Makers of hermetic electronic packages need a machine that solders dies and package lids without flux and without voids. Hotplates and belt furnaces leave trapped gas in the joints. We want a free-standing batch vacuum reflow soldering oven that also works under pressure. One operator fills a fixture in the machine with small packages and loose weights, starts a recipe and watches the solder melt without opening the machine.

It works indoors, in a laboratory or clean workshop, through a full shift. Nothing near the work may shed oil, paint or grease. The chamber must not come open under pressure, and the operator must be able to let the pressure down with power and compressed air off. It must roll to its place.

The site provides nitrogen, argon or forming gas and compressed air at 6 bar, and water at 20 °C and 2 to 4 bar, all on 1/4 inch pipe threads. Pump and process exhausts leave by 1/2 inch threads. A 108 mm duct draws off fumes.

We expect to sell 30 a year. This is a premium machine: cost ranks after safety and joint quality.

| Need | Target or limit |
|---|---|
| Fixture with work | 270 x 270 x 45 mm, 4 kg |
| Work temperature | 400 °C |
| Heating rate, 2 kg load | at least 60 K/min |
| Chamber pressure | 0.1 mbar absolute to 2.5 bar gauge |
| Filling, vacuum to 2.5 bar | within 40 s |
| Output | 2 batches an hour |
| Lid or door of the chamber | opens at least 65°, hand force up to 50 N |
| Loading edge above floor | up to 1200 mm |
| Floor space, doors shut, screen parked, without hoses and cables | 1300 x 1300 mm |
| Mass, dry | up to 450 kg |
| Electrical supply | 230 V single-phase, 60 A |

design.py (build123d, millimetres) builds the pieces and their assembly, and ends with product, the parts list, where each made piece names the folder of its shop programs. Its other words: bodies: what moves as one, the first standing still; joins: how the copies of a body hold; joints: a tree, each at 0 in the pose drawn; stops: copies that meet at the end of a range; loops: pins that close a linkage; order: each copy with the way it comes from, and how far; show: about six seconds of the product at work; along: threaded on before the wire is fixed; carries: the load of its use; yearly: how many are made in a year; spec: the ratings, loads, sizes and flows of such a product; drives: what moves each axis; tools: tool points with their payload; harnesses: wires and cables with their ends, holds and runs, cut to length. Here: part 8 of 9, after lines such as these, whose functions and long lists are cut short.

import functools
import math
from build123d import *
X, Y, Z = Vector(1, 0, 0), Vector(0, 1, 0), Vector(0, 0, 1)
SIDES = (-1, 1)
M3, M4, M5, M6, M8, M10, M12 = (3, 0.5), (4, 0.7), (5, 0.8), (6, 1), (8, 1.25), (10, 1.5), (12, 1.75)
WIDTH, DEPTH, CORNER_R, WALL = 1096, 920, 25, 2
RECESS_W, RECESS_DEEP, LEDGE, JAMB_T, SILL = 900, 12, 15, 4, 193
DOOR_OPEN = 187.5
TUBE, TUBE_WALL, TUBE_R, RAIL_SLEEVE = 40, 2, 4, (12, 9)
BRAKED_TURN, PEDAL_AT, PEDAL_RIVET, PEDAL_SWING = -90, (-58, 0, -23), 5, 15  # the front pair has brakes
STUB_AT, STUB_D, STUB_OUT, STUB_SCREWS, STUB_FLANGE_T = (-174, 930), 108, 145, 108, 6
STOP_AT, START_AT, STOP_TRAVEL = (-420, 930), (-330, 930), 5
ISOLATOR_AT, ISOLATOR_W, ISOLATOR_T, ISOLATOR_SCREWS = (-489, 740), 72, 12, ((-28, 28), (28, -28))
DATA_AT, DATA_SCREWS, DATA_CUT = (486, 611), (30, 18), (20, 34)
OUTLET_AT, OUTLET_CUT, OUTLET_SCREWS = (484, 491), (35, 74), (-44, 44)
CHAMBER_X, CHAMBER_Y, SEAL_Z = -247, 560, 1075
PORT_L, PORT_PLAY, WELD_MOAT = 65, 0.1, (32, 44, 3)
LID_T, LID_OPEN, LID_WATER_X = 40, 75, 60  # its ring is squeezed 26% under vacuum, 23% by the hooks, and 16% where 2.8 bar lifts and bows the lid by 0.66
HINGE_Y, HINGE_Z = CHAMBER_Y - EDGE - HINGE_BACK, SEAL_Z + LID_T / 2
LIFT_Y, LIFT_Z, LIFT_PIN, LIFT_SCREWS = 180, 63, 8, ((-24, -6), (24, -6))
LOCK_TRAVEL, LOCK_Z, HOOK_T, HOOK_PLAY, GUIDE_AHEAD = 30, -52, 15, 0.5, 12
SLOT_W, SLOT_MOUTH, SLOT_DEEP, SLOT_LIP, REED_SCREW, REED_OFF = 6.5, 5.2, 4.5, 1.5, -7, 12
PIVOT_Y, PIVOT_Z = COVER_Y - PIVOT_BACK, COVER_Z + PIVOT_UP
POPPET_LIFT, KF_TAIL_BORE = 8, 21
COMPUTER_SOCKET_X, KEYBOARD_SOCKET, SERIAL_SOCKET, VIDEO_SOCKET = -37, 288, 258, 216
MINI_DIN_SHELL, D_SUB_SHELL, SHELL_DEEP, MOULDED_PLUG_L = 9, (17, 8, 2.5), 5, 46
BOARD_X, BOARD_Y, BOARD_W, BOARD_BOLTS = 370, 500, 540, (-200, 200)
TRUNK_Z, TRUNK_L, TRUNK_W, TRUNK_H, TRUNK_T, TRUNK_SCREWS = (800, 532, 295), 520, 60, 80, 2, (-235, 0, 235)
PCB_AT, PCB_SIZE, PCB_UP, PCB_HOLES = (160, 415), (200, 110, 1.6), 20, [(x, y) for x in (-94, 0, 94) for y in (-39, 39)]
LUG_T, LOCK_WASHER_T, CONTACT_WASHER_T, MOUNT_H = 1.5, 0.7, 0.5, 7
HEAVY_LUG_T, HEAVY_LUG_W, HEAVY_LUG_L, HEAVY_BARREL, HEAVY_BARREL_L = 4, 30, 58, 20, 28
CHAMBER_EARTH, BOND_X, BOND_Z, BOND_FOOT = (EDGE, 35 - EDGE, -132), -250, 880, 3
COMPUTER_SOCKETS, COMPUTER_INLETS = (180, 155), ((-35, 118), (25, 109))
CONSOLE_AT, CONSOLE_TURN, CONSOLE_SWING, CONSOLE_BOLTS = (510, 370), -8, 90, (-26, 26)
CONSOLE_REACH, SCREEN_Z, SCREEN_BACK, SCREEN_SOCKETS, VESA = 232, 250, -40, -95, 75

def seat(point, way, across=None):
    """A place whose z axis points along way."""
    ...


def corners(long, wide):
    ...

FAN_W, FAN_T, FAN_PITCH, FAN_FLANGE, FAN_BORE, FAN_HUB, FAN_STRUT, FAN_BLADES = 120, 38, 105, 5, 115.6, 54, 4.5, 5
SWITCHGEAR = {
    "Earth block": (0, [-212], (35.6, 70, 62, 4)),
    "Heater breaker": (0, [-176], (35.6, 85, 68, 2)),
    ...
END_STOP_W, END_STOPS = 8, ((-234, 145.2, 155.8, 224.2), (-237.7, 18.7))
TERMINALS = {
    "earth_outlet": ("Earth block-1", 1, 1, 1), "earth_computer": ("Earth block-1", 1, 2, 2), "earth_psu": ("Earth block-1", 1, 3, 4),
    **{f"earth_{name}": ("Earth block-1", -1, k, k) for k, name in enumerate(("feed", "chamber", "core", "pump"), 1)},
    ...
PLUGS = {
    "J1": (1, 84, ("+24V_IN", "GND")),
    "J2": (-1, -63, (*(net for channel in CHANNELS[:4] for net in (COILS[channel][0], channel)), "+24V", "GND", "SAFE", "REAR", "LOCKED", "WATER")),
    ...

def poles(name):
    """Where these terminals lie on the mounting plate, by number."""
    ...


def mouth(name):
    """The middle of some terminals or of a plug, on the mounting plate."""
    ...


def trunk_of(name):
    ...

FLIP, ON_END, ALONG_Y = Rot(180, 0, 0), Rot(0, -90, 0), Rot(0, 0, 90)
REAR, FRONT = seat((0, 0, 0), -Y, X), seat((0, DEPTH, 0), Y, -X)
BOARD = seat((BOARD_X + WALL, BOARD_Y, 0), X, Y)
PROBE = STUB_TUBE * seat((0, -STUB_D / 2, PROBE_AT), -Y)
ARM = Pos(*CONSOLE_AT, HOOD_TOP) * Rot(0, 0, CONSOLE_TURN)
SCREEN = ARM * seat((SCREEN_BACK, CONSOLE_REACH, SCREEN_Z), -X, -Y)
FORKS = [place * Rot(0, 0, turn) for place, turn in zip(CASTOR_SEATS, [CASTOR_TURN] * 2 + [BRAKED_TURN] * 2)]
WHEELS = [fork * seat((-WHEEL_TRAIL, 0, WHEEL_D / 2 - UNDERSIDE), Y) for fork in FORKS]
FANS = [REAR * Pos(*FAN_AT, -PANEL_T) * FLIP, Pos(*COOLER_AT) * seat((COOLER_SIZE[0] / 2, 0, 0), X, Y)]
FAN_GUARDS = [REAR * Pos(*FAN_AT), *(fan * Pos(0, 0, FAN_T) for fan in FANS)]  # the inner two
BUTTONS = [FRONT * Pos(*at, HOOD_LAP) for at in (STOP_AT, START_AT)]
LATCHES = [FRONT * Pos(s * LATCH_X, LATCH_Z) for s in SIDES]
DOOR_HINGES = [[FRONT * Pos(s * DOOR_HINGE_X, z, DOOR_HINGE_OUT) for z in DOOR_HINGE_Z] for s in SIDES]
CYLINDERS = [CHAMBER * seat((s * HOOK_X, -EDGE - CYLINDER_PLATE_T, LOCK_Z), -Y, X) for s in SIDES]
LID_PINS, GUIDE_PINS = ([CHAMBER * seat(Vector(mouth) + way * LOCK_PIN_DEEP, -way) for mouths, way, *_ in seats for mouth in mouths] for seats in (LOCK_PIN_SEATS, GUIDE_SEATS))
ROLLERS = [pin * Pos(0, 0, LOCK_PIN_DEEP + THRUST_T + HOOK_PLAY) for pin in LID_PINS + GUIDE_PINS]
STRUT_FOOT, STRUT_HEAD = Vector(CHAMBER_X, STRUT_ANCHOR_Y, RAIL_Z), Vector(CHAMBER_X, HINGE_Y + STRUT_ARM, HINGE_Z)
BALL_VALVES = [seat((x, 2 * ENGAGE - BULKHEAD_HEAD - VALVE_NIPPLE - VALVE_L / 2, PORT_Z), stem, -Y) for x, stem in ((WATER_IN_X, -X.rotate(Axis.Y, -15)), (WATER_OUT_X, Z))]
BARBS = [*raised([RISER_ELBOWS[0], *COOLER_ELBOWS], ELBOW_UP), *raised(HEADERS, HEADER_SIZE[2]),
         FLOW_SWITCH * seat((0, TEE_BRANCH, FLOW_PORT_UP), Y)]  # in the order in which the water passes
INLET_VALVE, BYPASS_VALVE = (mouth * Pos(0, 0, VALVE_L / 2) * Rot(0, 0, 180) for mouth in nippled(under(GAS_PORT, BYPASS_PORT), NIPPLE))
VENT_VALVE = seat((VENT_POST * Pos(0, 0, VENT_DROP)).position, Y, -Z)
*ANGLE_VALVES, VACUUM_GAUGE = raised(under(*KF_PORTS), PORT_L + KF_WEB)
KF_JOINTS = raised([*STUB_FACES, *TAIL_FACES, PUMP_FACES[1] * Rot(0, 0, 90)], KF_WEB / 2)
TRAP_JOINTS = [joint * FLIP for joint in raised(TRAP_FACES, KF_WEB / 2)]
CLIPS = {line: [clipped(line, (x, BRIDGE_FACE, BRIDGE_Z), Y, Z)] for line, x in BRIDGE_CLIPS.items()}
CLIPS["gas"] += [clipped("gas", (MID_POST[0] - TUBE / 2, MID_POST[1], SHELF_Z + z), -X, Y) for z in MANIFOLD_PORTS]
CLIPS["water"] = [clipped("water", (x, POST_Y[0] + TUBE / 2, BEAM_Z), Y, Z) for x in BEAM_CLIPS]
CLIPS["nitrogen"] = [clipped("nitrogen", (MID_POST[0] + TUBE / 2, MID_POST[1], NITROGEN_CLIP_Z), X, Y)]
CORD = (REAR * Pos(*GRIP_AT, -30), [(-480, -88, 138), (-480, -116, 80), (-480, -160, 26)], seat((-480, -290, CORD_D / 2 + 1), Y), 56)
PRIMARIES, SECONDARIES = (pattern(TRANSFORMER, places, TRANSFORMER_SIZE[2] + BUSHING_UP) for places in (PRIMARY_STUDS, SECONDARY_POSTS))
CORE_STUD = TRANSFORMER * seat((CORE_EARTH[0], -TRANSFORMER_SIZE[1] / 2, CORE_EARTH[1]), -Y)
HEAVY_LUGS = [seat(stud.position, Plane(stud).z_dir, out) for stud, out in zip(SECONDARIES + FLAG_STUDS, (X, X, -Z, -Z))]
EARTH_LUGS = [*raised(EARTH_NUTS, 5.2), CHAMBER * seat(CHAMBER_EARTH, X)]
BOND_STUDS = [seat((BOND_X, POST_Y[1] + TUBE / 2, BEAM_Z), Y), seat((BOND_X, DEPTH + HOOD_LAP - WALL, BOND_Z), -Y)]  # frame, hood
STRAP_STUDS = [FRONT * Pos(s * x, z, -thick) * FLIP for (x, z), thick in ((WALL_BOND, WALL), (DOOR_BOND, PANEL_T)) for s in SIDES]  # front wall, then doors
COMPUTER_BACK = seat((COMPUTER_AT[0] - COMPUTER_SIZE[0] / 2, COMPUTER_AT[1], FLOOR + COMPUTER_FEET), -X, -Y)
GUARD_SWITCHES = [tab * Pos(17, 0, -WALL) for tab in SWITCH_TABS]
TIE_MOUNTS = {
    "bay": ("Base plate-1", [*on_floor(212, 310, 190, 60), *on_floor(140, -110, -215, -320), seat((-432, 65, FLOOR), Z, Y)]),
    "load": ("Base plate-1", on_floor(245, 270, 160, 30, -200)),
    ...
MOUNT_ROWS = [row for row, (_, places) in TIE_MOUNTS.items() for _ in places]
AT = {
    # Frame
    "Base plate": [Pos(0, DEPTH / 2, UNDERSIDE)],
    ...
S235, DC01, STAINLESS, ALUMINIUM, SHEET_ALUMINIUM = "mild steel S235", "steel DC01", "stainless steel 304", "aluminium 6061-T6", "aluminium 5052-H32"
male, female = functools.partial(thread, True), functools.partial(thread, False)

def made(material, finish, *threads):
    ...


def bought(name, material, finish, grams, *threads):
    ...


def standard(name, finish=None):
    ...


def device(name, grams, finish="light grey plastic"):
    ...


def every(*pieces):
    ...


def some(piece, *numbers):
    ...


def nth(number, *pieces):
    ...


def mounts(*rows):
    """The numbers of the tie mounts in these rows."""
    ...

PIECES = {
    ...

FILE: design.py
    "Mounting nut": standard("ISO4032 M6"),
    "DIN rail": bought("top-hat rail 35 x 7.5, EN 60715, 520 long", "zinc steel", "zinc steel", 185),
    "Short DIN rail": bought("top-hat rail 35 x 7.5, EN 60715, 300 long", "zinc steel", "zinc steel", 107),
    "Rail screw": standard("ISO7380 M4x6"),
    "Clinch nut": standard("CLINCH M4"),
    "Small clinch nut": standard("CLINCH M3"),
    "End stop": device("snap-on end stop for 35 mm rail, with steel claws", 12),
    "Upper trunking": bought("slotted wiring duct 60 x 80, 520 long, upper", "PVC", "grey plastic", 195),
    "Middle trunking": bought("slotted wiring duct 60 x 80, 520 long, middle", "PVC", "grey plastic", 150),
    "Lower trunking": bought("slotted wiring duct 60 x 80, 520 long, lower", "PVC", "grey plastic", 205),
    "Trunking lid": bought("wiring duct lid 60, 520 long", "PVC", "grey plastic", 85),
    "Trunking screw": standard("ISO7380 M4x8"),
    "Interlock board": made("FR4", "green plastic"),
    "Standoff": bought("hexagon standoff M3 x 20, male and female", "brass", "nickel", 4.4, male(M3, 0, -6), female(M3, PCB_UP, PCB_UP - 7)),
    "Board screw": standard("ISO7380 M3x6"),
    "Tie mount": bought("self-adhesive cable tie mount 25 x 25", "PA6", "white plastic", 1.9),
    "Grommet": bought("snap-in open grommet for hole 50, panel 2", "TPE", "grey plastic", 8),
    "Reed switch": bought("reed sensor for T-slot, normally open, 24 V 0.5 A, with leads", "PA6", "black plastic", 1, female(M3, (REED_SCREW, 0, 0), (REED_SCREW, 0, 2 * PORT_PLAY - SLOT_DEEP))),
    "Reed screw": standard("ISO4026 M3x4"),
    "Lid sensor": bought("flange-mount reed sensor 28.6 x 19, normally open, 24 V 0.5 A, with leads", "PA6", "black plastic", 4),
    "Lid magnet": bought("flange-mount actuating magnet 28.6 x 19", "PA6 and AlNiCo", "black plastic", 5),
    "Sensor screw": standard("ISO7380 M3x10", "stainless"),
    "Bond stud": bought("weld-on earthing stud M6 x 12 with contact foot", S235, "copper", 6, male(M6, BOND_FOOT, BOND_FOOT + 12)),
    "Lock washer": bought("toothed lock washer DIN 6798 A 6.4", STAINLESS, "stainless", 0.4),
    "Lug nut": standard("ISO4032 M6"),
    "Heavy lug": bought("tubular crimp lug 120 mm2, hole 10.5, tinned", "copper", "tin", 75),
    "Heavy lug washer": bought("conical washer M10, DIN 6796, A2", STAINLESS, "stainless", 6.5),
    "Heavy lug bolt": standard("ISO4017 M10x20", "stainless"),
    "Lug screw": standard("ISO7380 M6x12", "stainless"),

    "Heater breaker": device("circuit breaker 2-pole D50 400 V", 250),
    "Branch breaker": device("circuit breaker 2-pole C6 400 V", 230),
    "Outlet breaker": device("circuit breaker 2-pole C6 with 30 mA residual current trip, 240 V", 250),
    "Heater contactor": device("contactor 3-pole 65 A, coil 24 V DC", 1050),
    "Pump contactor": device("contactor 3-pole 9 A, coil 24 V DC", 300),
    "Thyristor unit": device("thyristor power controller 230 V 60 A for transformer loads, phase angle with soft start and current limit set to 45 A within 5%, built-in semiconductor fuse, 4-20 mA", 1500),
    "Power supply": device("rail power supply 24 V 10 A 240 W", 1000),
    "Safety relay": device("two-channel emergency stop module for rail, 45 wide, monitored start, 24 V, contacts 6 A", 300, "yellow plastic"),
    "Temperature limiter": device("safety temperature limiter, type K, 24 V", 180),
    "Controller": device("process controller for rail, 14 inputs, 16 outputs, RS-232 on RJ45, 24 V 12 W", 420, "dark grey plastic"),
    "Analogue module": device("thermocouple and 4-20 mA module for rail, 4 inputs, 2 outputs, fed by the controller", 200, "dark grey plastic"),
    "Earth block": device("earth distribution block for rail, 8 screw terminals to 16 mm2", 140, "green plastic"),
}


def joined(how, copies, others):
    """Each copy to its own partner, or all to one."""
    return [[copy, other, how] for copy, other in zip(copies, [others] * len(copies) if isinstance(others, str) else others, strict=True)]


WATER_HOSES, WIRE_HOSES = every("Feed hose", "Wall hose", "Return hose"), every("Exhaust hose", "Vacuum hose", "Pump hose")
GAS_TUBES, OUTER_TUBES = every("Gas tube one", "Gas tube two", "Gas tube three"), every("Gas loop one", "Gas loop two", "Gas supply tube")
ON_BARBS, ON_TAILS = [WATER_HOSES[k // 2] for k in range(6)], [WIRE_HOSES[k] for k in (0, 1, 1, 2, 0, 2)]
BRANCH_TUBES = every("Lid supply tube", "Lid return tube", "Electrode supply tube", "Electrode return tube")
LINE_CLIPS = [f"{line.title()} line clip" for line in CLIPS]
KF_FIRST = [*every("Port stub", "Angle valve body"), "Pump-1", "KF elbow-1", "Pump-1", "Trap-1", "Trap-1", "KF elbow-2"]
FLANGED_TAILS = ["KF hose tail-1", "Foreline tail-1", *some("KF hose tail", 2, 3)]
KF_SECOND = [*every("Angle valve body", "Vacuum gauge"), *FLANGED_TAILS, *every("KF elbow", "Trap adapter")]
RAILS, TRUNKS = every("DIN rail", "Short DIN rail"), every("Upper trunking", "Middle trunking", "Lower trunking")
MOULDED_PLUGS = every("Keyboard plug", "Serial plug", "Video plug")
CLINCHED = {"Rear wall-1": every("Clinch nut")[:2] + every("Small clinch nut")[:4], "Gas panel-1": every("Clinch nut")[2:4],
            "Mounting plate-1": every("Clinch nut")[4:-2] + every("Small clinch nut")[4:], "Hood-1": every("Clinch nut")[-2:]}
RIVETED = {"Clip bridge-1": (1, 5, 6, 7), "Cooler post-1": (2, 3, 4, 10), "Cross beam-1": (8, 9, 11, 12)}

JOINS = [
    # MIG welds of the frame, TIG on walls, hood and cover, spot welds on the mesh
    *joined("weld", every("Runner", "Post", "Cooler post", "Rear wall", "Front wall", "Side wall"), "Base plate-1"),
    *joined("weld", every("Post", "Upright"), some("Cross beam", 1, 1, 2, 2) * 2),
    *joined("weld", every("Upright"), some("Top rail", 1, 1, 2, 2)),
    *joined("weld", every("Cooler post", "Chamber rail"), "Middle beam-1"),
    *joined("weld", every("Rail sleeve"), every("Chamber rail")),
    *joined("weld", every("Chamber spacer"), every("Chamber rail") * 2),
    *(join for beam in every("Cross beam") for join in joined("weld", every("Chamber rail", "Board rail"), beam)),
    *(join for rail in every("Top rail") for join in joined("weld", every("Deck rail", "Console rail"), rail)),
    *(join for wall in every("Side wall") for join in joined("weld", every("Rear wall", "Front wall"), wall)),
    *joined("weld", every("Post"), every("Side wall") * 2),
    *joined("weld", [*every("Head jamb", "Short jamb"), "Long jamb-1"], "Rear wall-1"),
    *joined("weld", [*some("Long jamb", 2, 3), *some("Tall jamb", 1, 2), *every("Left hinge pin", "Right hinge pin")], "Front wall-1"),
    *joined("weld", [*some("Tall jamb", 3, 4, 5, 6), *every("Side jamb")], some("Side wall", 1, 1, 2, 2) * 2),
    *joined("weld", every("Switch tab"), ["Short jamb-1", *some("Tall jamb", 3, 6), *some("Long jamb", 2, 2)]),
    ["Clip bridge-1", "Rear wall-1", "weld"],
    *joined("weld", every("Bond stud"), ["Cross beam-2", "Hood-1", *every("Front wall", "Front wall", "Left door", "Right door")]),
    ["Vent mesh-1", "Rear panel-1", "weld"],
    *joined("weld", every("Left hinge socket"), "Left door-1"),
    *joined("weld", every("Right hinge socket"), "Right door-1"),
    *joined("weld", every("Hood corner", "Hood cap", "Hood bar"), "Hood-1"),
    ["Exhaust tube-1", "Exhaust flange-1", "weld"],
    *joined("weld", every("Left cheek", "Right cheek", "Cover fork", "Cover rib"), "Cover-1"),
    *(join for rib in every("Cover rib") for join in joined("weld", every("Left cheek", "Right cheek"), rib)),
    ["Cover fork-1", "Cover rib-1", "weld"],
    *joined("weld", every("Port stub"), "Chamber-1"),
    *joined("weld", every("Cooling foot"), every("Cooling tube")),
    ["Cover window-1", "Cover-1", "glue"],
    ["Rating plate-1", "Rear wall-1", "glue"],
    *joined("glue", every("Analyser foot"), "Analyser-1"),
    *joined("rests", every("Analyser foot", "Duct elbow"), "Hood-1"),
    ["Keyboard-1", "Keyboard tray-1", "rests"],
    ["Computer-1", "Base plate-1", "rests"],
    # Work plate and floor shield lie loose on the posts, so that they can grow
    *(join for post in every("Ceramic post") for join in joined("rests", every("Work plate", "Floor shield"), post)),
    *joined("rests", every("Washer collar"), "Chamber-1"),
    ["Boat-1", "Work plate-1", "rests"],
    *joined("rests", every("Package", "Boat pillar"), "Boat-1"),
    *joined("rests", every("Weight holder") * 4 + every("Weight"), every("Boat pillar", "Package")),
    *(join for sheet, nuts in CLINCHED.items() for join in joined("press", nuts, sheet)),
    *(join for wall, numbers in RIVETED.items() for join in joined("crimp", some("Rivet nut", *numbers), wall)),  # each is upset behind its wall
    *joined("press", every("Hinge bush"), every("Lid arm")),
    *joined("press", every("Lock pin"), "Lid-1"),
    *joined("press", every("Guide pin"), "Chamber-1"),
    *joined("press", every("Roller bush"), every("Lock roller")),
    *joined("press", every("Flag stud"), every("Electrode flag")),
    *joined("press", every("Lever sleeve"), every("Valve lever")),
    *joined("press", MOULDED_PLUGS, "Computer back-1"),  # plugged in by hand, and the D-subs held by their thumb screws
    ["Lift pin-1", "Lift lug-1", "press"],
    ["Cord grip-1", "Supply cord-1", "press"],  # its cap squeezes a rubber bush on the cord, and the mesh tightens under a pull
    *(join for half in (0, 1) for join in joined("clamp", every("KF clamp", "Trap clamp")[half::2] * 2, KF_FIRST + KF_SECOND)),
    # Hoses are pushed on their tails and clipped
    *joined("press", ON_BARBS + ON_TAILS, every("Water barb") + FLANGED_TAILS + some("Hose tail", 3, 4)),
    *joined("clamp", every("Water clip", "Hose clip"), ON_BARBS + ON_TAILS),
    *joined("clamp", every("Vent clamp"), every("Vent nipple") * 2),
    *joined("press", every("Draught probe", "Draught switch"), "Draught tube-1"),
    *joined("crimp", every("Check valve", "Tube connector"), GAS_TUBES * 2),
    *joined("crimp", every("Gas tee") + some("Gas tee", 2, 3, 1), OUTER_TUBES + OUTER_TUBES[:2] + ["Gas plug-1"]),
    *joined("crimp", every("Relief valve", "Relief elbow"), "Relief pipe-1"),
    *joined("crimp", every("Cooling gland", "Probe gland"), every("Cooling tube", "Thermocouple")),
    ["Push in fitting-1", "Nitrogen tube-1", "press"],
    *joined("crimp", every("Cooling elbow") * 2 + every("Cooling tee") * 2, every("Cooling tube") + every("Cooling link") * 2),
    *joined("crimp", every("Outlet adapter", "Gas gland"), "Gas pipe-1"),
    *joined("crimp", every("Bypass gland"), "Bypass tube-1"),
    *joined("crimp", every("Cooling check valve", "Sample port"), every("Nitrogen line", "Sample tube")),
    *joined("press", ["Push in fitting-3", "Sample elbow-1"], every("Nitrogen line", "Sample tube")),
    *joined("press", every("Branch elbow", "Branch fitting"), BRANCH_TUBES * 2 + every("Electrode link tube") * 2),
    *joined("clamp", every(*LINE_CLIPS), [GAS_TUBES[2], *GAS_TUBES, *every("Exhaust hose", "Relief pipe", "Sample tube", "Wall hose", "Return hose", "Nitrogen line")]),
    *(join for name, (rail, _, _) in SWITCHGEAR.items() for join in joined("snap", every(name), RAILS[rail])),
    *joined("snap", every("End stop"), [rail for rail, places in zip(RAILS, END_STOPS) for _ in places]),
    *joined("snap", every("Trunking lid"), TRUNKS),
    ["Grommet-1", "Hood-1", "snap"],
    *joined("glue", every("Tie mount"), [TIE_MOUNTS[row][0] for row in MOUNT_ROWS]),
]

# ---------------------------------------------------------------- motion

HANDS = ((1, "left"), (2, "right"))  # as seen from the rear; the doors as seen from the front
STRAP_ENDS = [list(parts) for parts in zip(*(every(piece)[-len(STRAP_STUDS):] for piece in ("Bond stud", "Lock washer", "Lug nut")))]
ON_LID, ON_CHAMBER = range(1, len(LID_PINS) + 1), range(len(LID_PINS) + 1, len(ROLLERS) + 1)  # the rollers, by number
BODIES = {
    "frame": [],
    "lid": [*every("Lid", "Lid shield", "Shield spacer", "Shield washer", "Shield screw", "Viewport seal", "Viewport glass", "Viewport cushion", "Viewport ring", "Viewport screw", "Lid arm",
                   "Lid arm screw", "Hinge bush", "Lid stud", "Lift lug", "Lift pin", "Lift lug screw", "Lock pin", "Swivel housing", "Lid magnet"),
            *(copy for k in ON_LID for copy in nth(k, "Thrust washer", "Keeper washer", "Keeper bolt")), "Pipe plug-2", *some("Sensor screw", 3, 4), *some("Stud clip", 1, 2)],
    "cover": every("Cover", "Left cheek", "Right cheek", "Cover fork", "Cover rib", "Cover window", "Cover handle", "Handle screw", "Pivot leaf", "Pivot screw"),
    **{f"{hand} spring rod": nth(k, "Gas spring rod") for k, hand in HANDS},
    **{f"{hand} spring tube": nth(k, "Gas spring tube") for k, hand in HANDS},
    **{f"{hand} hooks": nth(k, "Hook bar", "Lock rod", "Lock stud") for k, hand in HANDS},
    **{f"roller {k}": nth(k, "Lock roller", "Roller bush") for k in (*ON_LID, *ON_CHAMBER)},
    **{f"{hand} door": every(f"{hand.title()} door", f"{hand.title()} hinge socket") + nth(k, "Latch housing", "Latch nut") + STRAP_ENDS[k + 1] for k, hand in HANDS},
    **{f"{hand} cam": nth(k, "Latch cam", "Latch tongue", "Tongue screw") for k, hand in HANDS},
    "exhaust poppet": ["Angle valve poppet-1"],
    "vacuum poppet": ["Angle valve poppet-2"],
    "panel rotor": ["Fan rotor-1"],
    "cooler rotor": ["Fan rotor-2"],
    "inlet lever": nth(1, "Valve lever", "Lever sleeve"),
    "outlet lever": nth(2, "Valve lever", "Lever sleeve"),
    "vent lever": ["Vent lever-1"],
    "isolator knob": ["Isolator knob-1"],
    "stop head": ["Stop button head-1"],
    "console": every("Console arm", "Keyboard tray", "Keyboard", "Screen", "Screen glass", "Screen screw") + some("Tie mount", *mounts("arm", "screen")),
    **{f"{part} {k}": [copy] for part in ("fork", "wheel") for k, copy in enumerate(every(f"Castor {part}", f"Braked castor {part}"), 1)},
    **{f"{hand} pedal": nth(k, "Brake pedal") for k, hand in HANDS},
}


def joint(name, kind, on, moves, place, span=None, **more):
    """About or along the z axis of a place."""
    return {"name": name, "type": kind, "on": on, "moves": moves, "at": list(place.position), "axis": list(Plane(place).z_dir),
            **({"range": list(span)} if span else {}), **more}


def with_lid(point, degrees):
    """Where a point of the lid lies when that is open so far."""
    hinge = Vector(0, HINGE_Y, HINGE_Z)
    return hinge + (point - hinge).rotate(Axis.X, degrees)


LIFT_POINT = Vector(CHAMBER_X, CHAMBER_Y + LIFT_Y, SEAL_Z + LIFT_Z)
STRUT_OUT = (with_lid(STRUT_HEAD, LID_OPEN) - STRUT_FOOT).length - (STRUT_HEAD - STRUT_FOOT).length
UNLOCKED = {f"{hand} lock": LOCK_TRAVEL for _, hand in HANDS}
LOCKED = dict.fromkeys(UNLOCKED, 0)

JOINTS = [
    # Weight against gas springs, in N m: 64 to 60 shut, 55 to 60 at 30 degrees, 31 to 45 at 60, and 15 to 36 open, where one spring alone holds it and 40 N pull it down
    joint("lid", "hinge", "frame", "lid", seat((CHAMBER_X, HINGE_Y, HINGE_Z), X), (0, LID_OPEN), after=UNLOCKED, holds_by=nth(1, "Gas spring tube", "Gas spring rod")),
    joint("cover", "hinge", "frame", "cover", seat((CHAMBER_X, PIVOT_Y, PIVOT_Z), X)),
    *(joint(f"{hand} spring swing", "hinge", "frame", f"{hand} spring rod", AT["Gas spring rod"][k - 1]) for k, hand in HANDS),
    # The lid uses 78 of a gas spring's 100 of stroke, and only these are its range
    *(joint(f"{hand} spring stroke", "slide", f"{hand} spring rod", f"{hand} spring tube", AT["Gas spring rod"][k - 1] * seat((100, 0, 0), X), (0, STRUT_OUT)) for k, hand in HANDS),
    *(joint(f"{hand} lock", "slide", "frame", f"{hand} hooks", CYLINDERS[k - 1] * FLIP, (0, LOCK_TRAVEL)) for k, hand in HANDS),
    *(joint(f"roller {k}", "hinge", body, f"roller {k}", ROLLERS[k - 1]) for body, numbers in (("lid", ON_LID), ("frame", ON_CHAMBER)) for k in numbers),
    joint("exhaust valve", "slide", "frame", "exhaust poppet", ANGLE_VALVES[0], (0, POPPET_LIFT)),
    joint("vacuum valve", "slide", "frame", "vacuum poppet", ANGLE_VALVES[1], (0, POPPET_LIFT)),
    joint("panel fan", "hinge", "frame", "panel rotor", FANS[0]),
    joint("cooler fan", "hinge", "frame", "cooler rotor", FANS[1]),
    *(joint(f"{hand} door", "hinge", "frame", f"{hand} door", seat(DOOR_HINGES[k - 1][0].position, Z * SIDES[k - 1]), (0, DOOR_OPEN),
            after={f"{hand} latch": 90}, lifts_off=True) for k, hand in HANDS),
    *(joint(f"{hand} latch", "hinge", f"{hand} door", f"{hand} cam", seat(LATCHES[k - 1].position, Y * -SIDES[k - 1]), (0, 90),
            holds_by=nth(k, "Latch housing", "Latch cam")) for k, hand in HANDS),
    joint("water inlet", "hinge", "frame", "inlet lever", BALL_VALVES[0], (0, 90), holds_by=nth(1, "Ball valve", "Valve lever")),
    joint("water outlet", "hinge", "frame", "outlet lever", BALL_VALVES[1], (0, 90), holds_by=nth(2, "Ball valve", "Valve lever")),
    joint("hand vent", "hinge", "frame", "vent lever", VENT_VALVE, (0, 90), holds_by=every("Vent valve", "Vent lever")),
    joint("isolator", "hinge", "frame", "isolator knob", AT["Isolator knob"][0] * FLIP, (0, 90), holds_by=every("Isolator plate", "Isolator knob")),
    joint("stop button", "slide", "frame", "stop head", BUTTONS[0] * FLIP, (0, STOP_TRAVEL), holds_by=every("Stop button body", "Stop button head")),
    joint("console", "hinge", "frame", "console", ARM * FLIP, (0, CONSOLE_SWING), holds_by=every("Console base", "Console arm")),
    *(joint(f"swivel {k}", "hinge", "frame", f"fork {k}", FORKS[k - 1]) for k in range(1, 5)),
    *(joint(f"wheel {k}", "hinge", f"fork {k}", f"wheel {k}", WHEELS[k - 1]) for k in range(1, 5)),
    *(joint(f"{hand} brake", "hinge", f"fork {k + 2}", f"{hand} pedal", AT["Brake pedal"][k - 1], (0, PEDAL_SWING), holds_by=nth(k, "Braked castor fork", "Brake pedal")) for k, hand in HANDS),
]


def stop(name, at, *between):
    return {"joint": name, "at": at, "between": list(between)}


STOPS = [
    stop("lid", 0, "Lid-1", "Chamber-1"),
    stop("lid", LID_OPEN, "Lid arm-1", "Hinge block-1"),
    *(stop(f"{hand} lock", at, f"Hook bar-{k}", f"Lock roller-{ON_CHAMBER[4 * k - 1]}") for k, hand in HANDS for at in (0, LOCK_TRAVEL)),
    *(stop(f"{hand} door", at, f"{hand.title()} door-1", other) for _, hand in HANDS for at, other in ((0, "Long jamb-2"), (DOOR_OPEN, "Front wall-1"))),
    *(stop(name, at, *nth(k, "Angle valve poppet", other)) for k, name in ((1, "exhaust valve"), (2, "vacuum valve"))
      for at, other in ((0, "Angle valve body"), (POPPET_LIFT, "Angle valve actuator"))),
    *(stop("console", at, "Console arm-1", "Console base-1") for at in (0, CONSOLE_SWING)),
]

DRIVES = [
    # Bore 50 at 6 bar: 1057 N pulling to lock, 1178 N pushing to unlock. Without air, the hand vent is opened first, then the cover comes off its pivots and the bars are driven forward with a drift
    *({"joint": f"{hand} lock", "by": nth(k, "Lock cylinder", "Lock rod"), "rated": 1057, "peak": 1178, "speed": 50, "brake": False} for k, hand in HANDS),
    # Bore 50 at 6 bar, less the closing spring, whose 500 N hold the 200 N of the relief pressure under the poppet
    *({"joint": name, "by": nth(k, "Angle valve actuator", "Angle valve poppet"), "rated": 600, "peak": 680, "speed": 40, "brake": False}
      for k, name in ((1, "exhaust valve"), (2, "vacuum valve"))),
    # 6.7 W at 2800 rpm
    *({"joint": name, "by": nth(k, "Fan frame", "Fan rotor"), "rated": 0.012, "peak": 0.02, "speed": 16800, "brake": False} for k, name in ((1, "panel fan"), (2, "cooler fan"))),
]

# ---------------------------------------------------------------- order of assembly


def put(copies, way=None, travel=60):
    """One step: a piece's name stands for all its copies, and @name for a group."""
    copies = copies if not isinstance(copies, str) else [copies] if copies.startswith("@") else every(copies)
    return {"put": copies, **({"from": list(way), "travel": travel} if way is not None else {})}


def led(copies, *moves):
    """Put along several straight moves, given from its place outward."""
    return {**put(copies), "path": [list(move) for move in moves]}


def laid(copies, how="threaded"):
    return {**put(copies), "in_place": how}


def axial(piece, numbers=(), also=(), travel=40, sense=1):
    """Copies that each come along their own z axis, with the other parts of their unit; those that come the same way share a step."""
    ways = {}
    for k in numbers or range(1, len(AT[piece]) + 1):
        ways.setdefault(tuple(round(sense * c, 6) + 0 for c in Plane(AT[piece][k - 1]).z_dir), []).extend(nth(k, piece, *also))
    return [put(copies, way, travel) for way, copies in ways.items()]


def group(name, *steps):
    return {"group": name, "steps": list(steps)}


def singly(copies, way, travel):
    return [put([copy], way, travel) for copy in put(copies)["put"]]


def stuck(*rows, travel=10, onward=()):
    return [led(nth(k, "Tie mount"), Plane(AT["Tie mount"][k - 1]).z_dir * travel, *onward) for k in mounts(*rows)]


def kf_joint(k, copies, *way_out):
    """Ring, the second flange, the clamp's halves and the bolt of joint k."""
    spare = k - len(KF_JOINTS)
    clamp, n, plane, sense = ("Trap clamp", spare, Plane(TRAP_JOINTS[spare - 1]), -1) if spare > 0 else ("KF clamp", k, Plane(KF_JOINTS[k - 1]), 1)
    stack = [nth(k, "Centering ring", "Centering seal"), *([nth(k, "Overpressure ring")] if k <= len(AT["Overpressure ring"]) else []), copies]
    moves = (*((parts, plane.z_dir * sense, 30) for parts in stack),
             (nth(2 * n - 1, clamp), plane.y_dir, 30), (nth(2 * n, clamp), -plane.y_dir, 30), (nth(n, f"{clamp} bolt"), plane.x_dir, 14))
    return [led(parts, way * travel, *way_out) if way_out else put(parts, way, travel) for parts, way, travel in moves]


def roller_steps(k):
    """It is bushed, then slid on its pin."""
    return [group(f"bushed roller {k}", put(nth(k, "Lock roller")), *axial("Roller bush", [k], travel=20)), put(f"@bushed roller {k}", Plane(ROLLERS[k - 1]).z_dir, 50)]


def guard_steps(k):
    way, four = Plane(FAN_GUARDS[k - 1]).z_dir, range(4 * k - 3, 4 * k + 1)
    return [put(nth(k, "Fan guard"), way), put(some("Fan screw", *four), way), *singly(some("Fan nut", *four), -way, 10)]


def door_steps(k, hand):
    name, hinge = hand.title(), DOOR_HINGES[k - 1][0].position
    return [group(f"{hand} door", put(f"{name} door"), put(f"{name} hinge socket", Y),
                  led(nth(k, "Latch housing", "Latch cam"), Y * 60), put([f"Latch nut-{k}", STRAP_ENDS[k + 1][0]], -Y)),
            {**put(f"@{hand} door", Z, 40), "turn": {"at": list(hinge), "axis": [0, 0, SIDES[k - 1]], "angle": 180}}]


VALVE_PARTS = [nth(k, "Angle valve body", "Angle valve actuator", "Angle valve poppet") + every("Bonnet screw")[4 * k - 4:4 * k] for k in (1, 2)]
BARB_PARTS = ("Barb collar", "Water clip")  # a clip hangs slack on its tail until the hose is pushed on
TAIL_PARTS = [[tail, f"Hose clip-{k}"] for k, tail in enumerate(FLANGED_TAILS, 1)]

ORDER = [
    # Cabinet weldment
    put("Base plate"), put("Runner", -Z), put(every("Post", "Cooler post"), Z), put(every("Cross beam", "Middle beam"), Z), *axial("Bond stud", [1]),
    put(every("Chamber rail", "Board rail", "Upright"), Z), *axial("Rail sleeve", travel=45), put("Chamber spacer", Z), put("Top rail", Z), put(every("Deck rail", "Console rail"), Z),
    group("rear wall", put("Rear wall"), put(["Head jamb-1", "Long jamb-1"], Y), put("Short jamb", Y), put(["Switch tab-1", "Clip bridge-1", *CLINCHED["Rear wall-1"]], Y)),
    put("@rear wall", -Y, 100),
    group("front wall", put("Front wall"), put(some("Long jamb", 2, 3), -Y), put(some("Tall jamb", 1, 2), -Y), put(some("Switch tab", 4, 5) + some("Bond stud", 3, 4), -Y),
          put(every("Left hinge pin", "Right hinge pin"), Y)),
    put("@front wall", Y, 100),
    *(step for (k, hand), s in zip(HANDS, SIDES) for step in (
        group(f"{hand} wall", put(nth(k, "Side wall")), put(some("Side jamb", 2 * k - 1, 2 * k), X * -s), put(some("Tall jamb", 2 * k + 1, 2 * k + 2), X * -s),
              put(nth(k + 1, "Switch tab"), X * -s)),
        put(f"@{hand} wall", X * s))),
    put(every("Castor plate", "Castor fork", "Castor wheel"), -Z), put(every("Braked castor plate", "Braked castor fork", "Braked castor wheel", "Brake pedal"), -Z),
    *(step for k, (x, y) in enumerate(corners(2, 2)) for step in (
        led(every("Castor bolt")[4 * k:4 * k + 4], Z * 100, X * -100 * x, Y * 150 * y),
        led(nth(4 * k + 1, "Castor nut"), Z * -14, X * -60, Y * 150 * y), *singly(every("Castor nut")[4 * k + 1:4 * k + 4], -Z, 14))),
    *axial("Rivet nut", travel=15), *stuck("inlet", "data", "rear guard", "reeds 1", "reeds 2"), *stuck("bay", "outlet", "guard", "deck", travel=130), *stuck("sensors", onward=[X * -80]),

    # Heavy units
    group("cooler", put(every("Cooler", "Cooler tubes")), put(nth(2, "Fan frame", "Fan rotor"), X), *singly("Cooler fan screw", X, 14), *guard_steps(3),
          put(some("Street elbow", 8, 9), -Y), *axial("Water barb", (2, 3), BARB_PARTS)),
    led("@cooler", X * 5, Y * -500), put("Cooler bolt", -X),
    led("Transformer", Z * 85, Y * 280, X * 80, Y * 700),
    group("pump", put(every("Pump", "Pump cover", "Pump plug")), *kf_joint(6, TAIL_PARTS[2]), *kf_joint(8, ["KF elbow-1"]), *kf_joint(7, TAIL_PARTS[3])),
    led("@pump", Z * 85, Y * 800), *singly("Unit bolt", Z, 120),
    group("trap", put("Trap stand"), put("Trap", Z), put("Trap bolt", -Z, 20), put("Trap nut", Z, 10),
          *kf_joint(9, ["KF elbow-2"]), *kf_joint(10, ["Trap adapter-1"]), *kf_joint(11, ["Trap adapter-2"]), *axial("Trap tail")),
    led("@trap", Y * 200, Z * 85, Y * 600),
    group("switchgear", put("Mounting plate"), put(CLINCHED["Mounting plate-1"], -X), *stuck("plate"),
          put(RAILS + TRUNKS, X), put(every("Rail screw", "Trunking screw", "Standoff"), X, 100), *singly(every(*SWITCHGEAR), X, 150),
          put("End stop", X, 150), put("Interlock board", X, 100), put("Board screw", X, 100)),
    led("@switchgear", X * -170, Z * 1000), *singly("Floor screw", Z, 110), put(some("Mounting bolt", 1, 2), Z), put(some("Mounting nut", 1, 2), -Z, 20), *stuck("load", travel=130),

    # Rear wall
    put("Isolator body", Y, 15), put(every("Isolator plate", "Isolator knob"), -Y), put("Service outlet", Y, 30),
    put(every("Sample port", "Blanking plate", "Rating plate", "Data socket", "Bulkhead", "Exhaust bulkhead", "Cord grip", "Grip mesh"), -Y), *axial("Earth stud"),
    put(every("Isolator screw", "Blanking screw", "Data socket screw", "Outlet screw"), -Y),
    led("Grip nut", Y * 40, Z * 100, X * 100, Y * -100), put("Bulkhead nut", Y, 32), *axial("Lock washer", (9, 10), travel=32), *axial("Earth nut", travel=32),
    led("Exhaust bulkhead nut", Y * 40, Z * 100, Y * -150), laid("Supply cord"), *axial("Lock washer", (1, 2), travel=15), *axial("Lug nut", (1, 2), travel=15), put("Draught switch", Z), put("Draught switch screw", Z),

    # Risers
    led(some("Street elbow", *range(1, 8)) + ["Bronze elbow-1", "Hose tail-4", "Hose clip-6"], Y * 30, Z * 100, Y * -150),
    put(some("Nipple", 1, 2, 3, 4, 5) + ["Long nipple-1", "Bronze nipple-1"], Z),
    *axial("Solenoid valve", (1, 2, 3, 4), ["Solenoid coil"]), put(["Flow switch-1", "Regulator-2", "Bronze tee-1"], Z),
    put(some("Nipple", 6, 7, 8, 9) + ["Close nipple-1", "Bronze nipple-2"], Z),
    *axial("Solenoid valve", (5, 6, 7), ["Solenoid coil"]), put(["Regulator-1", "Bronze tee-2"], Z),
    put(every("Check valve") + ["Nipple-10", "Bronze nipple-3"], Z), put(every("Gauge tee", "Exhaust check valve"), Z),
    put(every("Gauge", "Gauge dial"), Z), put("Relief elbow", X), *axial("Reducing bush", travel=15), *axial("Sample elbow", travel=8),
    *axial("Hose tail", (1, 2)), put(["Hose tail-3", "Hose clip-5"], Z),
    *axial("Push in fitting", also=["Push in collar"], travel=60), *axial("Water barb", (6,), BARB_PARTS, 55),
    led(nth(1, "Water barb", *BARB_PARTS), Plane(BARBS[0]).z_dir * 20, Z * 60, X * 25, Y * -150),
    put(every("Valve nipple", "Gas adapter"), -Y), put("Gas tee", -Y), put("Gas plug", -Y),
    *(put(nth(k, "Ball valve", "Valve lever", "Lever sleeve"), -Y) for k in (1, 2)),
    group("relief pipe", put("Relief pipe"), put("Relief line clip", -Z, 380)), led("@relief pipe", Z * 13, X * 290, Y * 260, Z * 900),
    led(every("Computer", "Computer back"), Z * 76, X * -80, Y * -300), put(MOULDED_PLUGS, -X, 15),
    led("Computer stay", X * -100, Y * 100, Z * 700), put(some("Mounting bolt", 3, 4), X), put(some("Mounting nut", 3, 4), -X),
    *stuck("feed", "power", "link"), *stuck("stay", "earth", travel=60, onward=[Y * 30]),

    # Chamber, built and leak-tested on the bench
    group("chamber",
          put("Chamber"), put("Port stub", -Z), put(["Pipe plug-1"], X), *axial("Guide pin"),
          *(step for k in (1, 2) for step in (
              group(f"electrode {k}", put(nth(k, "Electrode")), *singly(nth(k, "Electrode seal", "Electrode washer", "Washer seal"), -Z, 110)), put(f"@electrode {k}", Z, 220))),
          put("Electrode bush", -Z, 80), put(some("Electrode nut", 1, 2), -Z),
          *(step for k in (1, 2) for step in (group(f"flag {k}", put(nth(k, "Electrode flag")), put(nth(k, "Flag stud"), Y, 28)), put(f"@flag {k}", -Z))),
          put(some("Electrode nut", 3, 4), -Z), put("Cascade", -Z, 90), put(every("Ceramic post", "Washer collar"), Z, 140), put("Floor shield", Z, 140),
          *(step for k in (1, 2) for step in (group(f"cooling tube {k}", put(nth(k, "Cooling tube")), put(nth(k, "Cooling foot"), -Y)), put(f"@cooling tube {k}", Z, 220))),
          put(every("Cooling gland", "Probe gland", "Bonded seal", "Relief nipple", "Bypass nipple", "Inlet nipple"), -Z, 70), put(every("Relief valve", "Pressure transmitter", "Pressure switch"), -Z),
          put(every("Bypass valve", "Bypass coil"), -Z), *axial("Bypass gland", [1]), put(every("Inlet valve", "Inlet coil"), -Z), put("Gas gland", -Z),
          group("cooling feed", put("Cooling tee"), *axial("Cooling link"), *(put(nth(k, "Cooling elbow"), X * s) for (k, _), s in zip(HANDS, SIDES)), put("Cooling check valve", -Z)),
          put("@cooling feed", -Z),
          *(put(piece, Z, 140) for piece in ("Heater", "Heater washer", "Heater disc", "Heater screw")), put("Work plate", Z, 140), laid("Thermocouple"),
          put("Probe leaf", Z, 100), put("Leaf screw", Z, 100), put("Lid seal", Z),
          *(put(piece, Z, 100) for piece in ("Boat", "Package", "Boat pillar", "Weight holder", "Weight")),
          *kf_joint(1, VALVE_PARTS[0]), *kf_joint(2, VALVE_PARTS[1]), *kf_joint(3, ["Vacuum gauge-1"]),
          put("Header seal", -Y), put("Water header", -Y), put("Header screw", -Y), *axial("Water barb", (4, 5), BARB_PARTS), *axial("Branch fitting", travel=15),
          put("Hinge block", -Y), put("Hinge block screw", -Y, 80),
          group("lid", put("Lid"), put(["Pipe plug-2"], X), *axial("Lock pin"), *axial("Lid stud"),
                put("Shield spacer", -Z), put("Lid shield", -Z), put("Shield washer", -Z), put("Shield screw", -Z),
                put("Viewport seal", Z), put("Viewport glass", Z), put("Viewport cushion", Z), put("Viewport ring", Z), put("Viewport screw", Z),
                put(every("Lid arm", "Lift lug"), Z), put(every("Hinge bush", "Lift pin"), X, 40), put(every("Lid arm screw", "Lift lug screw"), Z),
                put(every("Swivel housing", "Swivel spindle"), -Y)),
          put("@lid", Z, 100), *(put(nth(k, "Hinge pin"), X * s, 70) for (k, _), s in zip(HANDS, SIDES)), put("Hinge clip", Z, 30), *axial("Branch elbow", travel=10),
          put("Cylinder plate", -Y), put("Cylinder plate screw", -Y),
          *(step for k in (1, 2) for step in (group(f"cylinder {k}", put(nth(k, "Lock cylinder", "Lock rod")), put(nth(k, "Lock stud"), Y)), put(f"@cylinder {k}", -Y))),
          put("Cylinder screw", -Y, 100), *axial("Thrust washer"), *(step for k in (*ON_LID, *ON_CHAMBER) for step in roller_steps(k)),
          *(put(nth(k, "Hook bar"), X * s) for (k, _), s in zip(HANDS, SIDES)), *axial("Keeper washer"), *axial("Keeper bolt"),
          put("Reed switch", -Y), *axial("Reed screw", travel=10), put(every("Pilot elbow", "Lock elbow"), -Z, 20), put(every("Lid sensor", "Lid magnet"), Y), put("Sensor screw", Y),
          put(["Lock washer-8"], X), put("Lug screw", X), *stuck("lid")),
    led("@chamber", X * -13, Z * 450), put(some("Chamber bolt", 1, 2, 3, 4), -Z, 280),
    *axial("Anchor stud", travel=55), *(led(nth(k, "Anchor nut"), X * s * -10.5, Z * -60, Y * -30, Z * -220) for (k, _), s in zip(HANDS, SIDES)),
    *(led(nth(k, "Gas spring tube", "Gas spring rod"), X * s * 19, Z * 300) for (k, _), s in zip(HANDS, SIDES)), put("Stud clip", -Y, 20),
    *kf_joint(4, TAIL_PARTS[0], X * 200, Z * 500), *kf_joint(5, TAIL_PARTS[1], X * 200, Z * 500), led(["Bypass gland-2"], Z * -20, X * 200, Z * 500),

    group("hand vent", put("Vent tee"), put("Vent pipe", Z), put(["Vent nipple-1"], -Z), put(every("Vent valve", "Vent lever"), -Z),
          put(["Vent nipple-2"], -Z), put("Vent silencer", -Z), put(every("Chamber gauge", "Chamber dial"), Y)),
    led("@hand vent", Z * -230, Y * 400),
    put(some("Vent clamp", 1, 2), -Y, 20), put(some("Vent clamp", 3, 4), Y, 20), led("Vent post", Y * -3, Z * -230, X * -70, Y * 400),
    put("Vent clamp screw", Y), led(some("Chamber bolt", 5, 6), Z * -400, Y * 400),
    # Gas panel, in through the left opening
    group("gas train", put(every("Flow controller block", "Flow controller case")), *axial("Face seal gasket"), *axial("Inlet adapter"), *axial("Outlet adapter"),
          put("Gas manifold", -Y), put(["Pipe plug-3"], Z), put("Tube connector", -Y), put("Gas pipe", Y)),
    group("gas panel", put("Gas panel"), put(CLINCHED["Gas panel-1"], X), put("@gas train", -X, 100), put("Manifold washer", -Z), put(every("Manifold screw", "Flow controller screw"), -Z),
          put(every("Pilot base", "Pilot valve"), -X), put("Pilot screw", -X), put("Silencer", Z), put([*every("Pilot fitting"), "Pilot feed fitting-1"], -Y)),
    led("@gas panel", Z * -185, Y * -40, X * -250), put("Gas panel bolt", -X, 55), put("Gas panel nut", X, 12),
    *(led(nth(k, "Panel switch"), plane.z_dir * -(RECESS_DEEP + JAMB_T + WALL), plane.x_dir * 40, plane.z_dir * 120) for k, plane in enumerate(map(Plane, GUARD_SWITCHES), 1)), *axial("Panel switch screw"),

    # Clips and hoses
    *singly(["Gas line clip-1", *every("Exhaust line clip", "Sample line clip", "Water line clip")], Y, 20),
    put(some("Gas line clip", 2, 3, 4), -X, 20), put("Nitrogen line clip", X, 20),
    laid(WATER_HOSES[1:] + WIRE_HOSES + GAS_TUBES + OUTER_TUBES + BRANCH_TUBES + every("Electrode link tube", "Nitrogen tube", "Nitrogen line", "Sample tube", "Bypass tube")),
    *axial("Heavy lug", (1, 2), travel=25), led(some("Heavy lug", 3, 4), Y * -25, Z * -300, Y * 700), *axial("Clip screw", travel=20),
    *axial("Lock washer", (3, 4, 5), travel=15), *axial("Lug nut", (3, 4, 5), travel=15), put("Heavy lug washer", Z, 20), put("Heavy lug bolt", Z, 30),
    *(led(piece, Y * -25, Z * -300, Y * 700) for piece in ("Flag washer", "Flag nut")),
    put("Shroud pillar", Z, 20), led("Terminal shroud", Z * 55, Y * 60, X * -250), put("Shroud screw", Z, 20), laid("Feed hose"),
    led(["Trunking lid-1"], X * 15, Z * 400), *(led([lid], X * 15, Y * -40, X * 200) for lid in some("Trunking lid", 2, 3)),

    # Hood, cover and console
    group("hood", put("Hood"), put("Hood corner", -Z, 300), put("Hood cap", Z), put(every("Hood bar") + CLINCHED["Hood-1"], -Z), *axial("Bond stud", [2]),
          group("exhaust stub", put("Exhaust flange"), put("Exhaust tube", -Y)), put("@exhaust stub", Y, 170), put("Exhaust screw", -Y), *axial("Draught probe", travel=80),
          led("Probe nut", Plane(PROBE).z_dir * -STUB_D / 2, Y * -60),
          put(every("Stop button body", "Stop button head", "Start button"), Y), put("Button nut", -Y),
          put(every("Pivot foot", "Pivot leaf"), Z), put("Pivot nut", -Z), put("Grommet", X), *stuck("skirt")),
    put("@hood", Z, 400),
    led(some("Hood bolt", 1, 2, 3), Z * -55, Y * -70, Z * -490, Y * -100), led(some("Hood bolt", 4, 5, 6), Z * -55, Y * 50, Z * -400, Y * 150), laid("Draught tube"),
    *(led([copy], Y * off, Z * -300) for k, off in ((6, 25), (7, -50)) for copy in nth(k, "Lock washer", "Lug nut")),
    put("Hinge apron", -Y, 80), put("Apron screw", Z, 20),
    group("cover", put("Cover"), put("Left cheek", -X), put("Right cheek", X), put("Cover fork", -Z), put("Cover rib", -Z, 120),
          put("Cover window", -Z), put("Cover handle", Y), put("Handle screw", -Y)),
    led("@cover", Y * -16, Z * 200), put("Pivot screw", -Y),
    put(every("Console base", "Console arm", "Keyboard tray"), Z), put("Console bolt", -Z, 400), put(every("Screen", "Screen glass"), Plane(SCREEN).z_dir), *axial("Screen screw", travel=15),
    *stuck("arm", "screen"), put("Keyboard", Z, 30),
    group("analyser", put("Analyser"), put("Analyser foot", -Z)), put("@analyser", Z), put("Duct elbow", Z),

    # Doors and panels
    *(step for k, hand in HANDS for step in door_steps(k, hand)),
    *(led(piece, Y * -45, X * 250, Z * -225, Y * -1000) for piece in ("Latch tongue", "Tongue screw")),
    *(led([copy], Y * -55, Vector(250 - stud.position.X, 0, 490 - stud.position.Z), Y * -1000) for stud, parts in zip(STRAP_STUDS, STRAP_ENDS) for copy in parts[1:]),
    *axial("Side panel"), *axial("Contact washer", range(4, 12)), *axial("Side panel screw"),
    group("rear panel", put("Rear panel"), put("Vent mesh", Y), put(nth(1, "Fan frame", "Fan rotor"), Y), *guard_steps(1), *guard_steps(2)),
    put("@rear panel", -Y, 150), *axial("Contact washer", (1, 2, 3)), put("Rear panel screw", -Y),
]

# ---------------------------------------------------------------- harnesses
# 230 V, 60 A: cord, isolator, four breakers
#   D50: heater contactor, thyristor unit, transformer (limited to 45 A, 31 A rms); its 42 V side feeds the heater (259 A at most, 160 A rms)
#   C6: pump contactor and pump, 3 A.  C6: 24 V supply, the thyristor unit's supply and timing, computer and screen, 2.5 A.  C6 with 30 mA trip: service outlet
# 24 V, 6.1 A: interlock board
#   T3.15A: controller and sensors, safety relay, limiter, two fans, 1.6 A
#   T5A, through the safety relay: seven gas valves, the inlet and bypass valves, four pilot valves, two contactors, 4.5 A
#     of which through the chamber's pressure switch: the unlocking and vacuum pilot valves and the bypass valve, 0.5 A
# Earth: cord to the floor stud, through the welded cabinet to the hood's bond and to the wall stud, and on to the earth block,
#   which serves chamber, transformer, thyristor unit, pump, 24 V supply, computer and outlet. Each door has a strap; toothed washers bite through the coat of the panels.
# Air, 6 bar: regulator, pilot valves, and from there one hose to each angle valve and two to each lock cylinder


def end(on, by, place, **more):
    """The line leaves along the z axis of the place; the pins stand along its x axis."""
    plane = Plane(place)
    return {"on": on, "by": by, "at": list(plane.origin), "out": list(plane.z_dir), "row": list(plane.x_dir), **more}


def lug(on, size, stud, out):
    return end(on, f"ring M{size}", seat(stud.position, out, Plane(stud).z_dir))


def on_plate(*point):
    return (BOARD * Pos(*point)).position


def terminals(name):
    copy, side, _, _ = TERMINALS[name]
    return end(copy, "ferrule", seat(on_plate(mouth(name)), Z * side, Y), pins={str(k): list(on_plate(at)) for k, at in poles(name).items()})


def tie(on, at, along):
    return {"tie": on, "at": list(at), "along": list(along)}


def strap(tube, face, station, across):
    """A tie round a frame tube and a bundle, which lies on that face, at that x, y or z."""
    piece, _, number = tube.rpartition("-")
    axis = Plane(AT[piece][int(number) - 1])
    return tie(tube, axis.origin + axis.x_dir * (station - axis.origin.dot(axis.x_dir)) + face * (TUBE + across) / 2, axis.x_dir)


def mounted(row, across):
    """The ties on a row of mounts."""
    return [tie(f"Tie mount-{k}", (mount * Pos(0, 0, MOUNT_H + across / 2)).position, Plane(mount).x_dir)
            for k, mount in enumerate(AT["Tie mount"], 1) if MOUNT_ROWS[k - 1] == row]


def breakout(at, along):
    return {"at": list(at), "along": list(along)}


def in_trunk(k, along, lane):
    """A point in a trunking; a lane lies so far above its middle and so far from the plate."""
    return on_plate(along, TRUNK_Z[k] + lane[0], lane[1])


def jacket_end(k, along, lane):
    return {"by": "strip", **breakout(in_trunk(k, along, lane), Y)}


def trunk_end(k, side, lane):
    """Where a bundle leaves the rear (-1) or front (1) end of a trunking."""
    return breakout(in_trunk(k, side * (TRUNK_L / 2 + 5), lane), Y)


def run(*way, **more):
    """Ends, holds and points in turn; a number is slack for the span that it stands in."""
    return way, more


def across_plate(start, finish, lane):
    """From terminals into the nearest trunking and along it; a short link only dips in."""
    k, stops = trunk_of(start), [ENDS[start], ENDS[finish] if isinstance(finish, str) else finish]
    bends = [in_trunk(k, stop["at"][1] - BOARD_Y, lane) for stop in stops if "out" in stop]
    short = abs(stops[0]["at"][1] - stops[1]["at"][1]) <= TRUNK_W * (2 if isinstance(finish, str) else 1)
    return run(start, *bends, finish, dressed=True, **({} if short else {"in": TRUNKS[k]}))


def out_of_trunk(start, side, lane):
    """The way of a single line from its terminals to beyond the rear (-1) or front (1) end of the nearest trunking."""
    k = trunk_of(start)
    return start, in_trunk(k, ENDS[start]["at"][1] - BOARD_Y, lane), in_trunk(k, side * (TRUNK_L / 2 + 30), lane)


def free_length(start, points, finish, dressed):
    """Along a polygon if it is bent by hand, else along a smooth curve."""
    places = [Vector(stop["at"]) + Vector(stop.get("out", (0, 0, 0))) * PLUG_LENGTHS.get(stop.get("by", "pluggable").split()[0], 0) for stop in (start, finish)]
    way = [places[0], *map(Vector, points), places[1]]
    tangents = [Vector(stop["out"]) * sense if "out" in stop else Vector(stop["along"]) * math.copysign(1, Vector(stop["along"]).dot(chord))
                for stop, sense, chord in ((start, 1, way[1] - way[0]), (finish, -1, way[-1] - way[-2]))]
    return Polyline(way).length - BEND_SAVES * len(points) if dressed else Spline(way, tangents=tangents).length


def harness(name, after, runs, wires=(), cables=()):
    ends, holds, laid_runs = {}, {}, []
    for way, more in runs:
        via, last, points, slack = [], None, [], 0
        for item in way:
            if isinstance(item, int):
                slack = item
            elif isinstance(item, (tuple, Vector)):
                points.append(list(item))
            else:
                key = item if isinstance(item, str) else next((key for key, hold in holds.items() if hold == item), f"hold_{len(holds) + 1}")
                stop = ends.setdefault(key, ENDS[key]) if key in ENDS else holds.setdefault(key, item)
                via += [math.ceil(free_length(last, points, stop, "dressed" in more) + slack), *points, key] if last else [key]
                last, points, slack = stop, [], 0
        laid_runs.append({"via": via, **more})
    return {"name": name, "after": after, "ends": ends, "holds": holds, "runs": laid_runs, "wires": list(wires), "cables": list(cables)}


def mains(circuit, start, finish, mm2, amps, first=1):
    return [[f"{circuit}_{line}", f"{start}.{k}", f"{finish}.{first + k - 1}", f"{mm2} mm2 flex 600 V {colour}", amps] for k, line, colour in ((1, "L", "black"), (2, "N", "white"))]


def earth(start, finish, mm2):
    return ["PE", start, finish, f"{mm2} mm2 flex green-yellow"]


def mains_cable(circuit, start, finish, mm2, d, amps, colour="black"):
    return {"kind": f"3x{mm2} {colour} rubber cable", "d": d, "from": start, "to": finish,
            "cores": [[f"{circuit}_L", "1", "1", "black", amps], [f"{circuit}_N", "2", "2", "white", amps], ["PE", "3", "3", "green-yellow"]]}

def from_plug(plug, pin, finish, wire, amps, count=2, first=1):
    return [[PLUGS[plug][2][pin + k - 1], f"{plug}.{pin + k}", f"{finish}.{first + k}", wire, amps] for k in range(count)]


def control_cable(d, wires, jacket=None):
    """These wires as the numbered cores of one cable: all the way, or as far as the end of its jacket."""
    (start, _), (finish, _) = (pin.split(".") for pin in wires[0][1:3])
    cores = [[net, first.split(".")[1], str(k) if jacket else last.split(".")[1], wire.split()[-1], amps] for k, (net, first, last, wire, amps) in enumerate(wires, 1)]
    return cable(f"{len(wires)}x{wires[0][3].split()[0]} grey control cable", d, start, jacket or finish, cores=cores)


def tails(wires, jacket):
    """The cores of a control cable beyond the end of its jacket."""
    return [[net, f"{jacket}.{k}", *rest] for k, (net, _, *rest) in enumerate(wires, 1)]


def signal_cable(kind, d, start, pin, finish, pins):
    """Pins of the unit by net."""
    return {"kind": kind, "d": d, "from": start, "to": finish,
            "cores": [[net, str(pin + k), str(there), colour, 0.2] for k, ((net, there), colour) in enumerate(zip(pins.items(), ("brown", "white", "blue", "black")))]}


def cable(kind, d, start, finish, **more):
    return {"kind": kind, "d": d, "from": start, "to": finish, **more}


def air_hose(tube, start, finish):
    return cable(f"PU hose {tube[0]}x{tube[1]}", tube[0], start, finish)


BEND_SAVES = 4
PLUG_LENGTHS = {"ferrule": 5, "ring": 11, "spade": 12, "pluggable": 10, "M12": 40, "D-sub": 34, "RJ45": 22, "C13": 44, "USB-A": 24}
PILOT_LINES = ("exhaust", "vacuum", "left_unlock", "left_lock", "right_unlock", "right_lock")
GUARDS, REEDS = ("rear_guard", "left_guard", "right_guard", "left_door", "right_door"), ("left_locked", "left_free", "right_locked", "right_free")
COMPUTER_PLUGS = {"pc_net": "RJ45", "pc_usb": "USB-A"}
UPPER, MIDDLE, LOWER = range(3)
OUTLET_LANE, COMPUTER_LANE, PUMP_LANE = (18, 66), (18, 16), (8, 18)
FAN_CORNER, COIL_LEAD = FAN_W / 2 - 24, seat((0, 51, 32), Y, X)

ENDS = {
    **{name: terminals(name) for name in TERMINALS},
    **{name: {"board": "Interlock board-1", "ref": name, "at": list(on_plate(mouth(name))), "out": list(Z * side), "keyed": "coding pins"} for name, (side, _, _) in PLUGS.items()},
    "cord": end("Supply cord-1", "lead", CORD[0] * FLIP, pitch=8),
    **{name: end("Isolator body-1", "ferrule", REAR * Pos(*ISOLATOR_AT) * seat((-9, s * 31, -45), Y * s, X), pitch=18) for name, s in (("line", -1), ("load", 1))},
    "wall_stud": lug("Earth stud-1", 6, EARTH_LUGS[0], Z),
    "floor_stud": lug("Earth stud-2", 6, EARTH_LUGS[1], -Y),
    "chamber": lug("Chamber-1", 6, EARTH_LUGS[2], -Y),
    **{name: lug(f"Bond stud-{k}", 6, BOND_STUDS[k - 1] * Pos(0, 0, BOND_FOOT), X) for k, name in ((1, "frame_bond"), (2, "hood_bond"))},
    **{f"strap_{k}": lug(parts[0], 6, stud * Pos(0, 0, BOND_FOOT), way) for k, (parts, stud, way) in enumerate(zip(STRAP_ENDS, STRAP_STUDS, (Z, Z, -Z, -Z)), 1)},
    "core": lug("Transformer-1", 6, CORE_STUD, -Z),
    **{f"primary_{k}": lug("Transformer-1", 6, PRIMARIES[k - 1], X.rotate(Axis.Z, turn)) for k, turn in ((1, 20), (2, -20))},
    **{name: end(on, "ring M10", place * seat((HEAVY_LUG_L, 0, HEAVY_BARREL / 2), X, Z), drawn=copy) for name, on, copy, place in zip(
        ("secondary_1", "secondary_2", "flag_1", "flag_2"), every("Transformer", "Transformer", "Flag stud"), every("Heavy lug"), HEAVY_LUGS)},
    "outlet_jacket": jacket_end(UPPER, -250, OUTLET_LANE),
    "outlet": end("Service outlet-1", "screw", REAR * Pos(*OUTLET_AT) * seat((0, 0, -28), -Z, Y), pitch=10),
    "computer_jacket": jacket_end(UPPER, -250, COMPUTER_LANE),
    "pump_jacket": jacket_end(MIDDLE, -180, PUMP_LANE),
    "switch_jacket": jacket_end(LOWER, TRUNK_L / 2 - 3, (0, 26)),
    "pump": end("Pump-1", "M23 3", AT["Pump plug"][0] * seat((0, -44, 21), -Y), drawn="Pump plug-1"),
    **{name: end("Computer back-1", "C13", COMPUTER_BACK * Pos(*at, 3), keyed="inlet and outlet") for name, at in zip(("pc_power", "pc_screen"), COMPUTER_INLETS)},
    **{name: end("Computer back-1", by, COMPUTER_BACK * Pos(COMPUTER_SOCKET_X, y, 3)) for (name, by), y in zip(COMPUTER_PLUGS.items(), COMPUTER_SOCKETS)},
    **{name: end("Computer back-1", "mould", AT[plug][0] * Pos(0, 0, MOULDED_PLUG_L), drawn=f"{plug}-1")
       for name, plug in (("pc_keys", "Keyboard plug"), ("pc_link", "Serial plug"), ("pc_video", "Video plug"))},
    **{name: end("Data socket-1", by, REAR * Pos(*DATA_AT) * seat((0, y, -28), -Z, X)) for name, by, y in (("wall_usb", "USB-A", 9), ("wall_net", "RJ45", -7))},
    "link": end("Controller-1", "RJ45", seat(on_plate(mouth("link")), -Z, Y)),
    "screen_power": end("Screen-1", "C13", SCREEN * seat((-80, SCREEN_SOCKETS, 18), -Y, X)),
    "screen_video": end("Screen-1", "lead", SCREEN * seat((-40, SCREEN_SOCKETS, 18), -Y, X)),
    "keyboard": end("Keyboard-1", "lead", AT["Keyboard"][0] * seat((55, 60, 8), X)),
    **{f"coil_{k}": end(f"Solenoid coil-{k}", "lead", place * COIL_LEAD) for k, place in enumerate(AT["Solenoid coil"], 1)},
    "bypass": end("Bypass coil-1", "lead", BYPASS_VALVE * COIL_LEAD),
    "inlet": end("Inlet coil-1", "lead", INLET_VALVE * COIL_LEAD),
    **{f"pilot_{k}": end(f"Pilot valve-{k}", "JST PH 2", place * seat((0, 76, 18), Y, X), keyed="by length") for k, place in enumerate(AT["Pilot valve"], 1)},
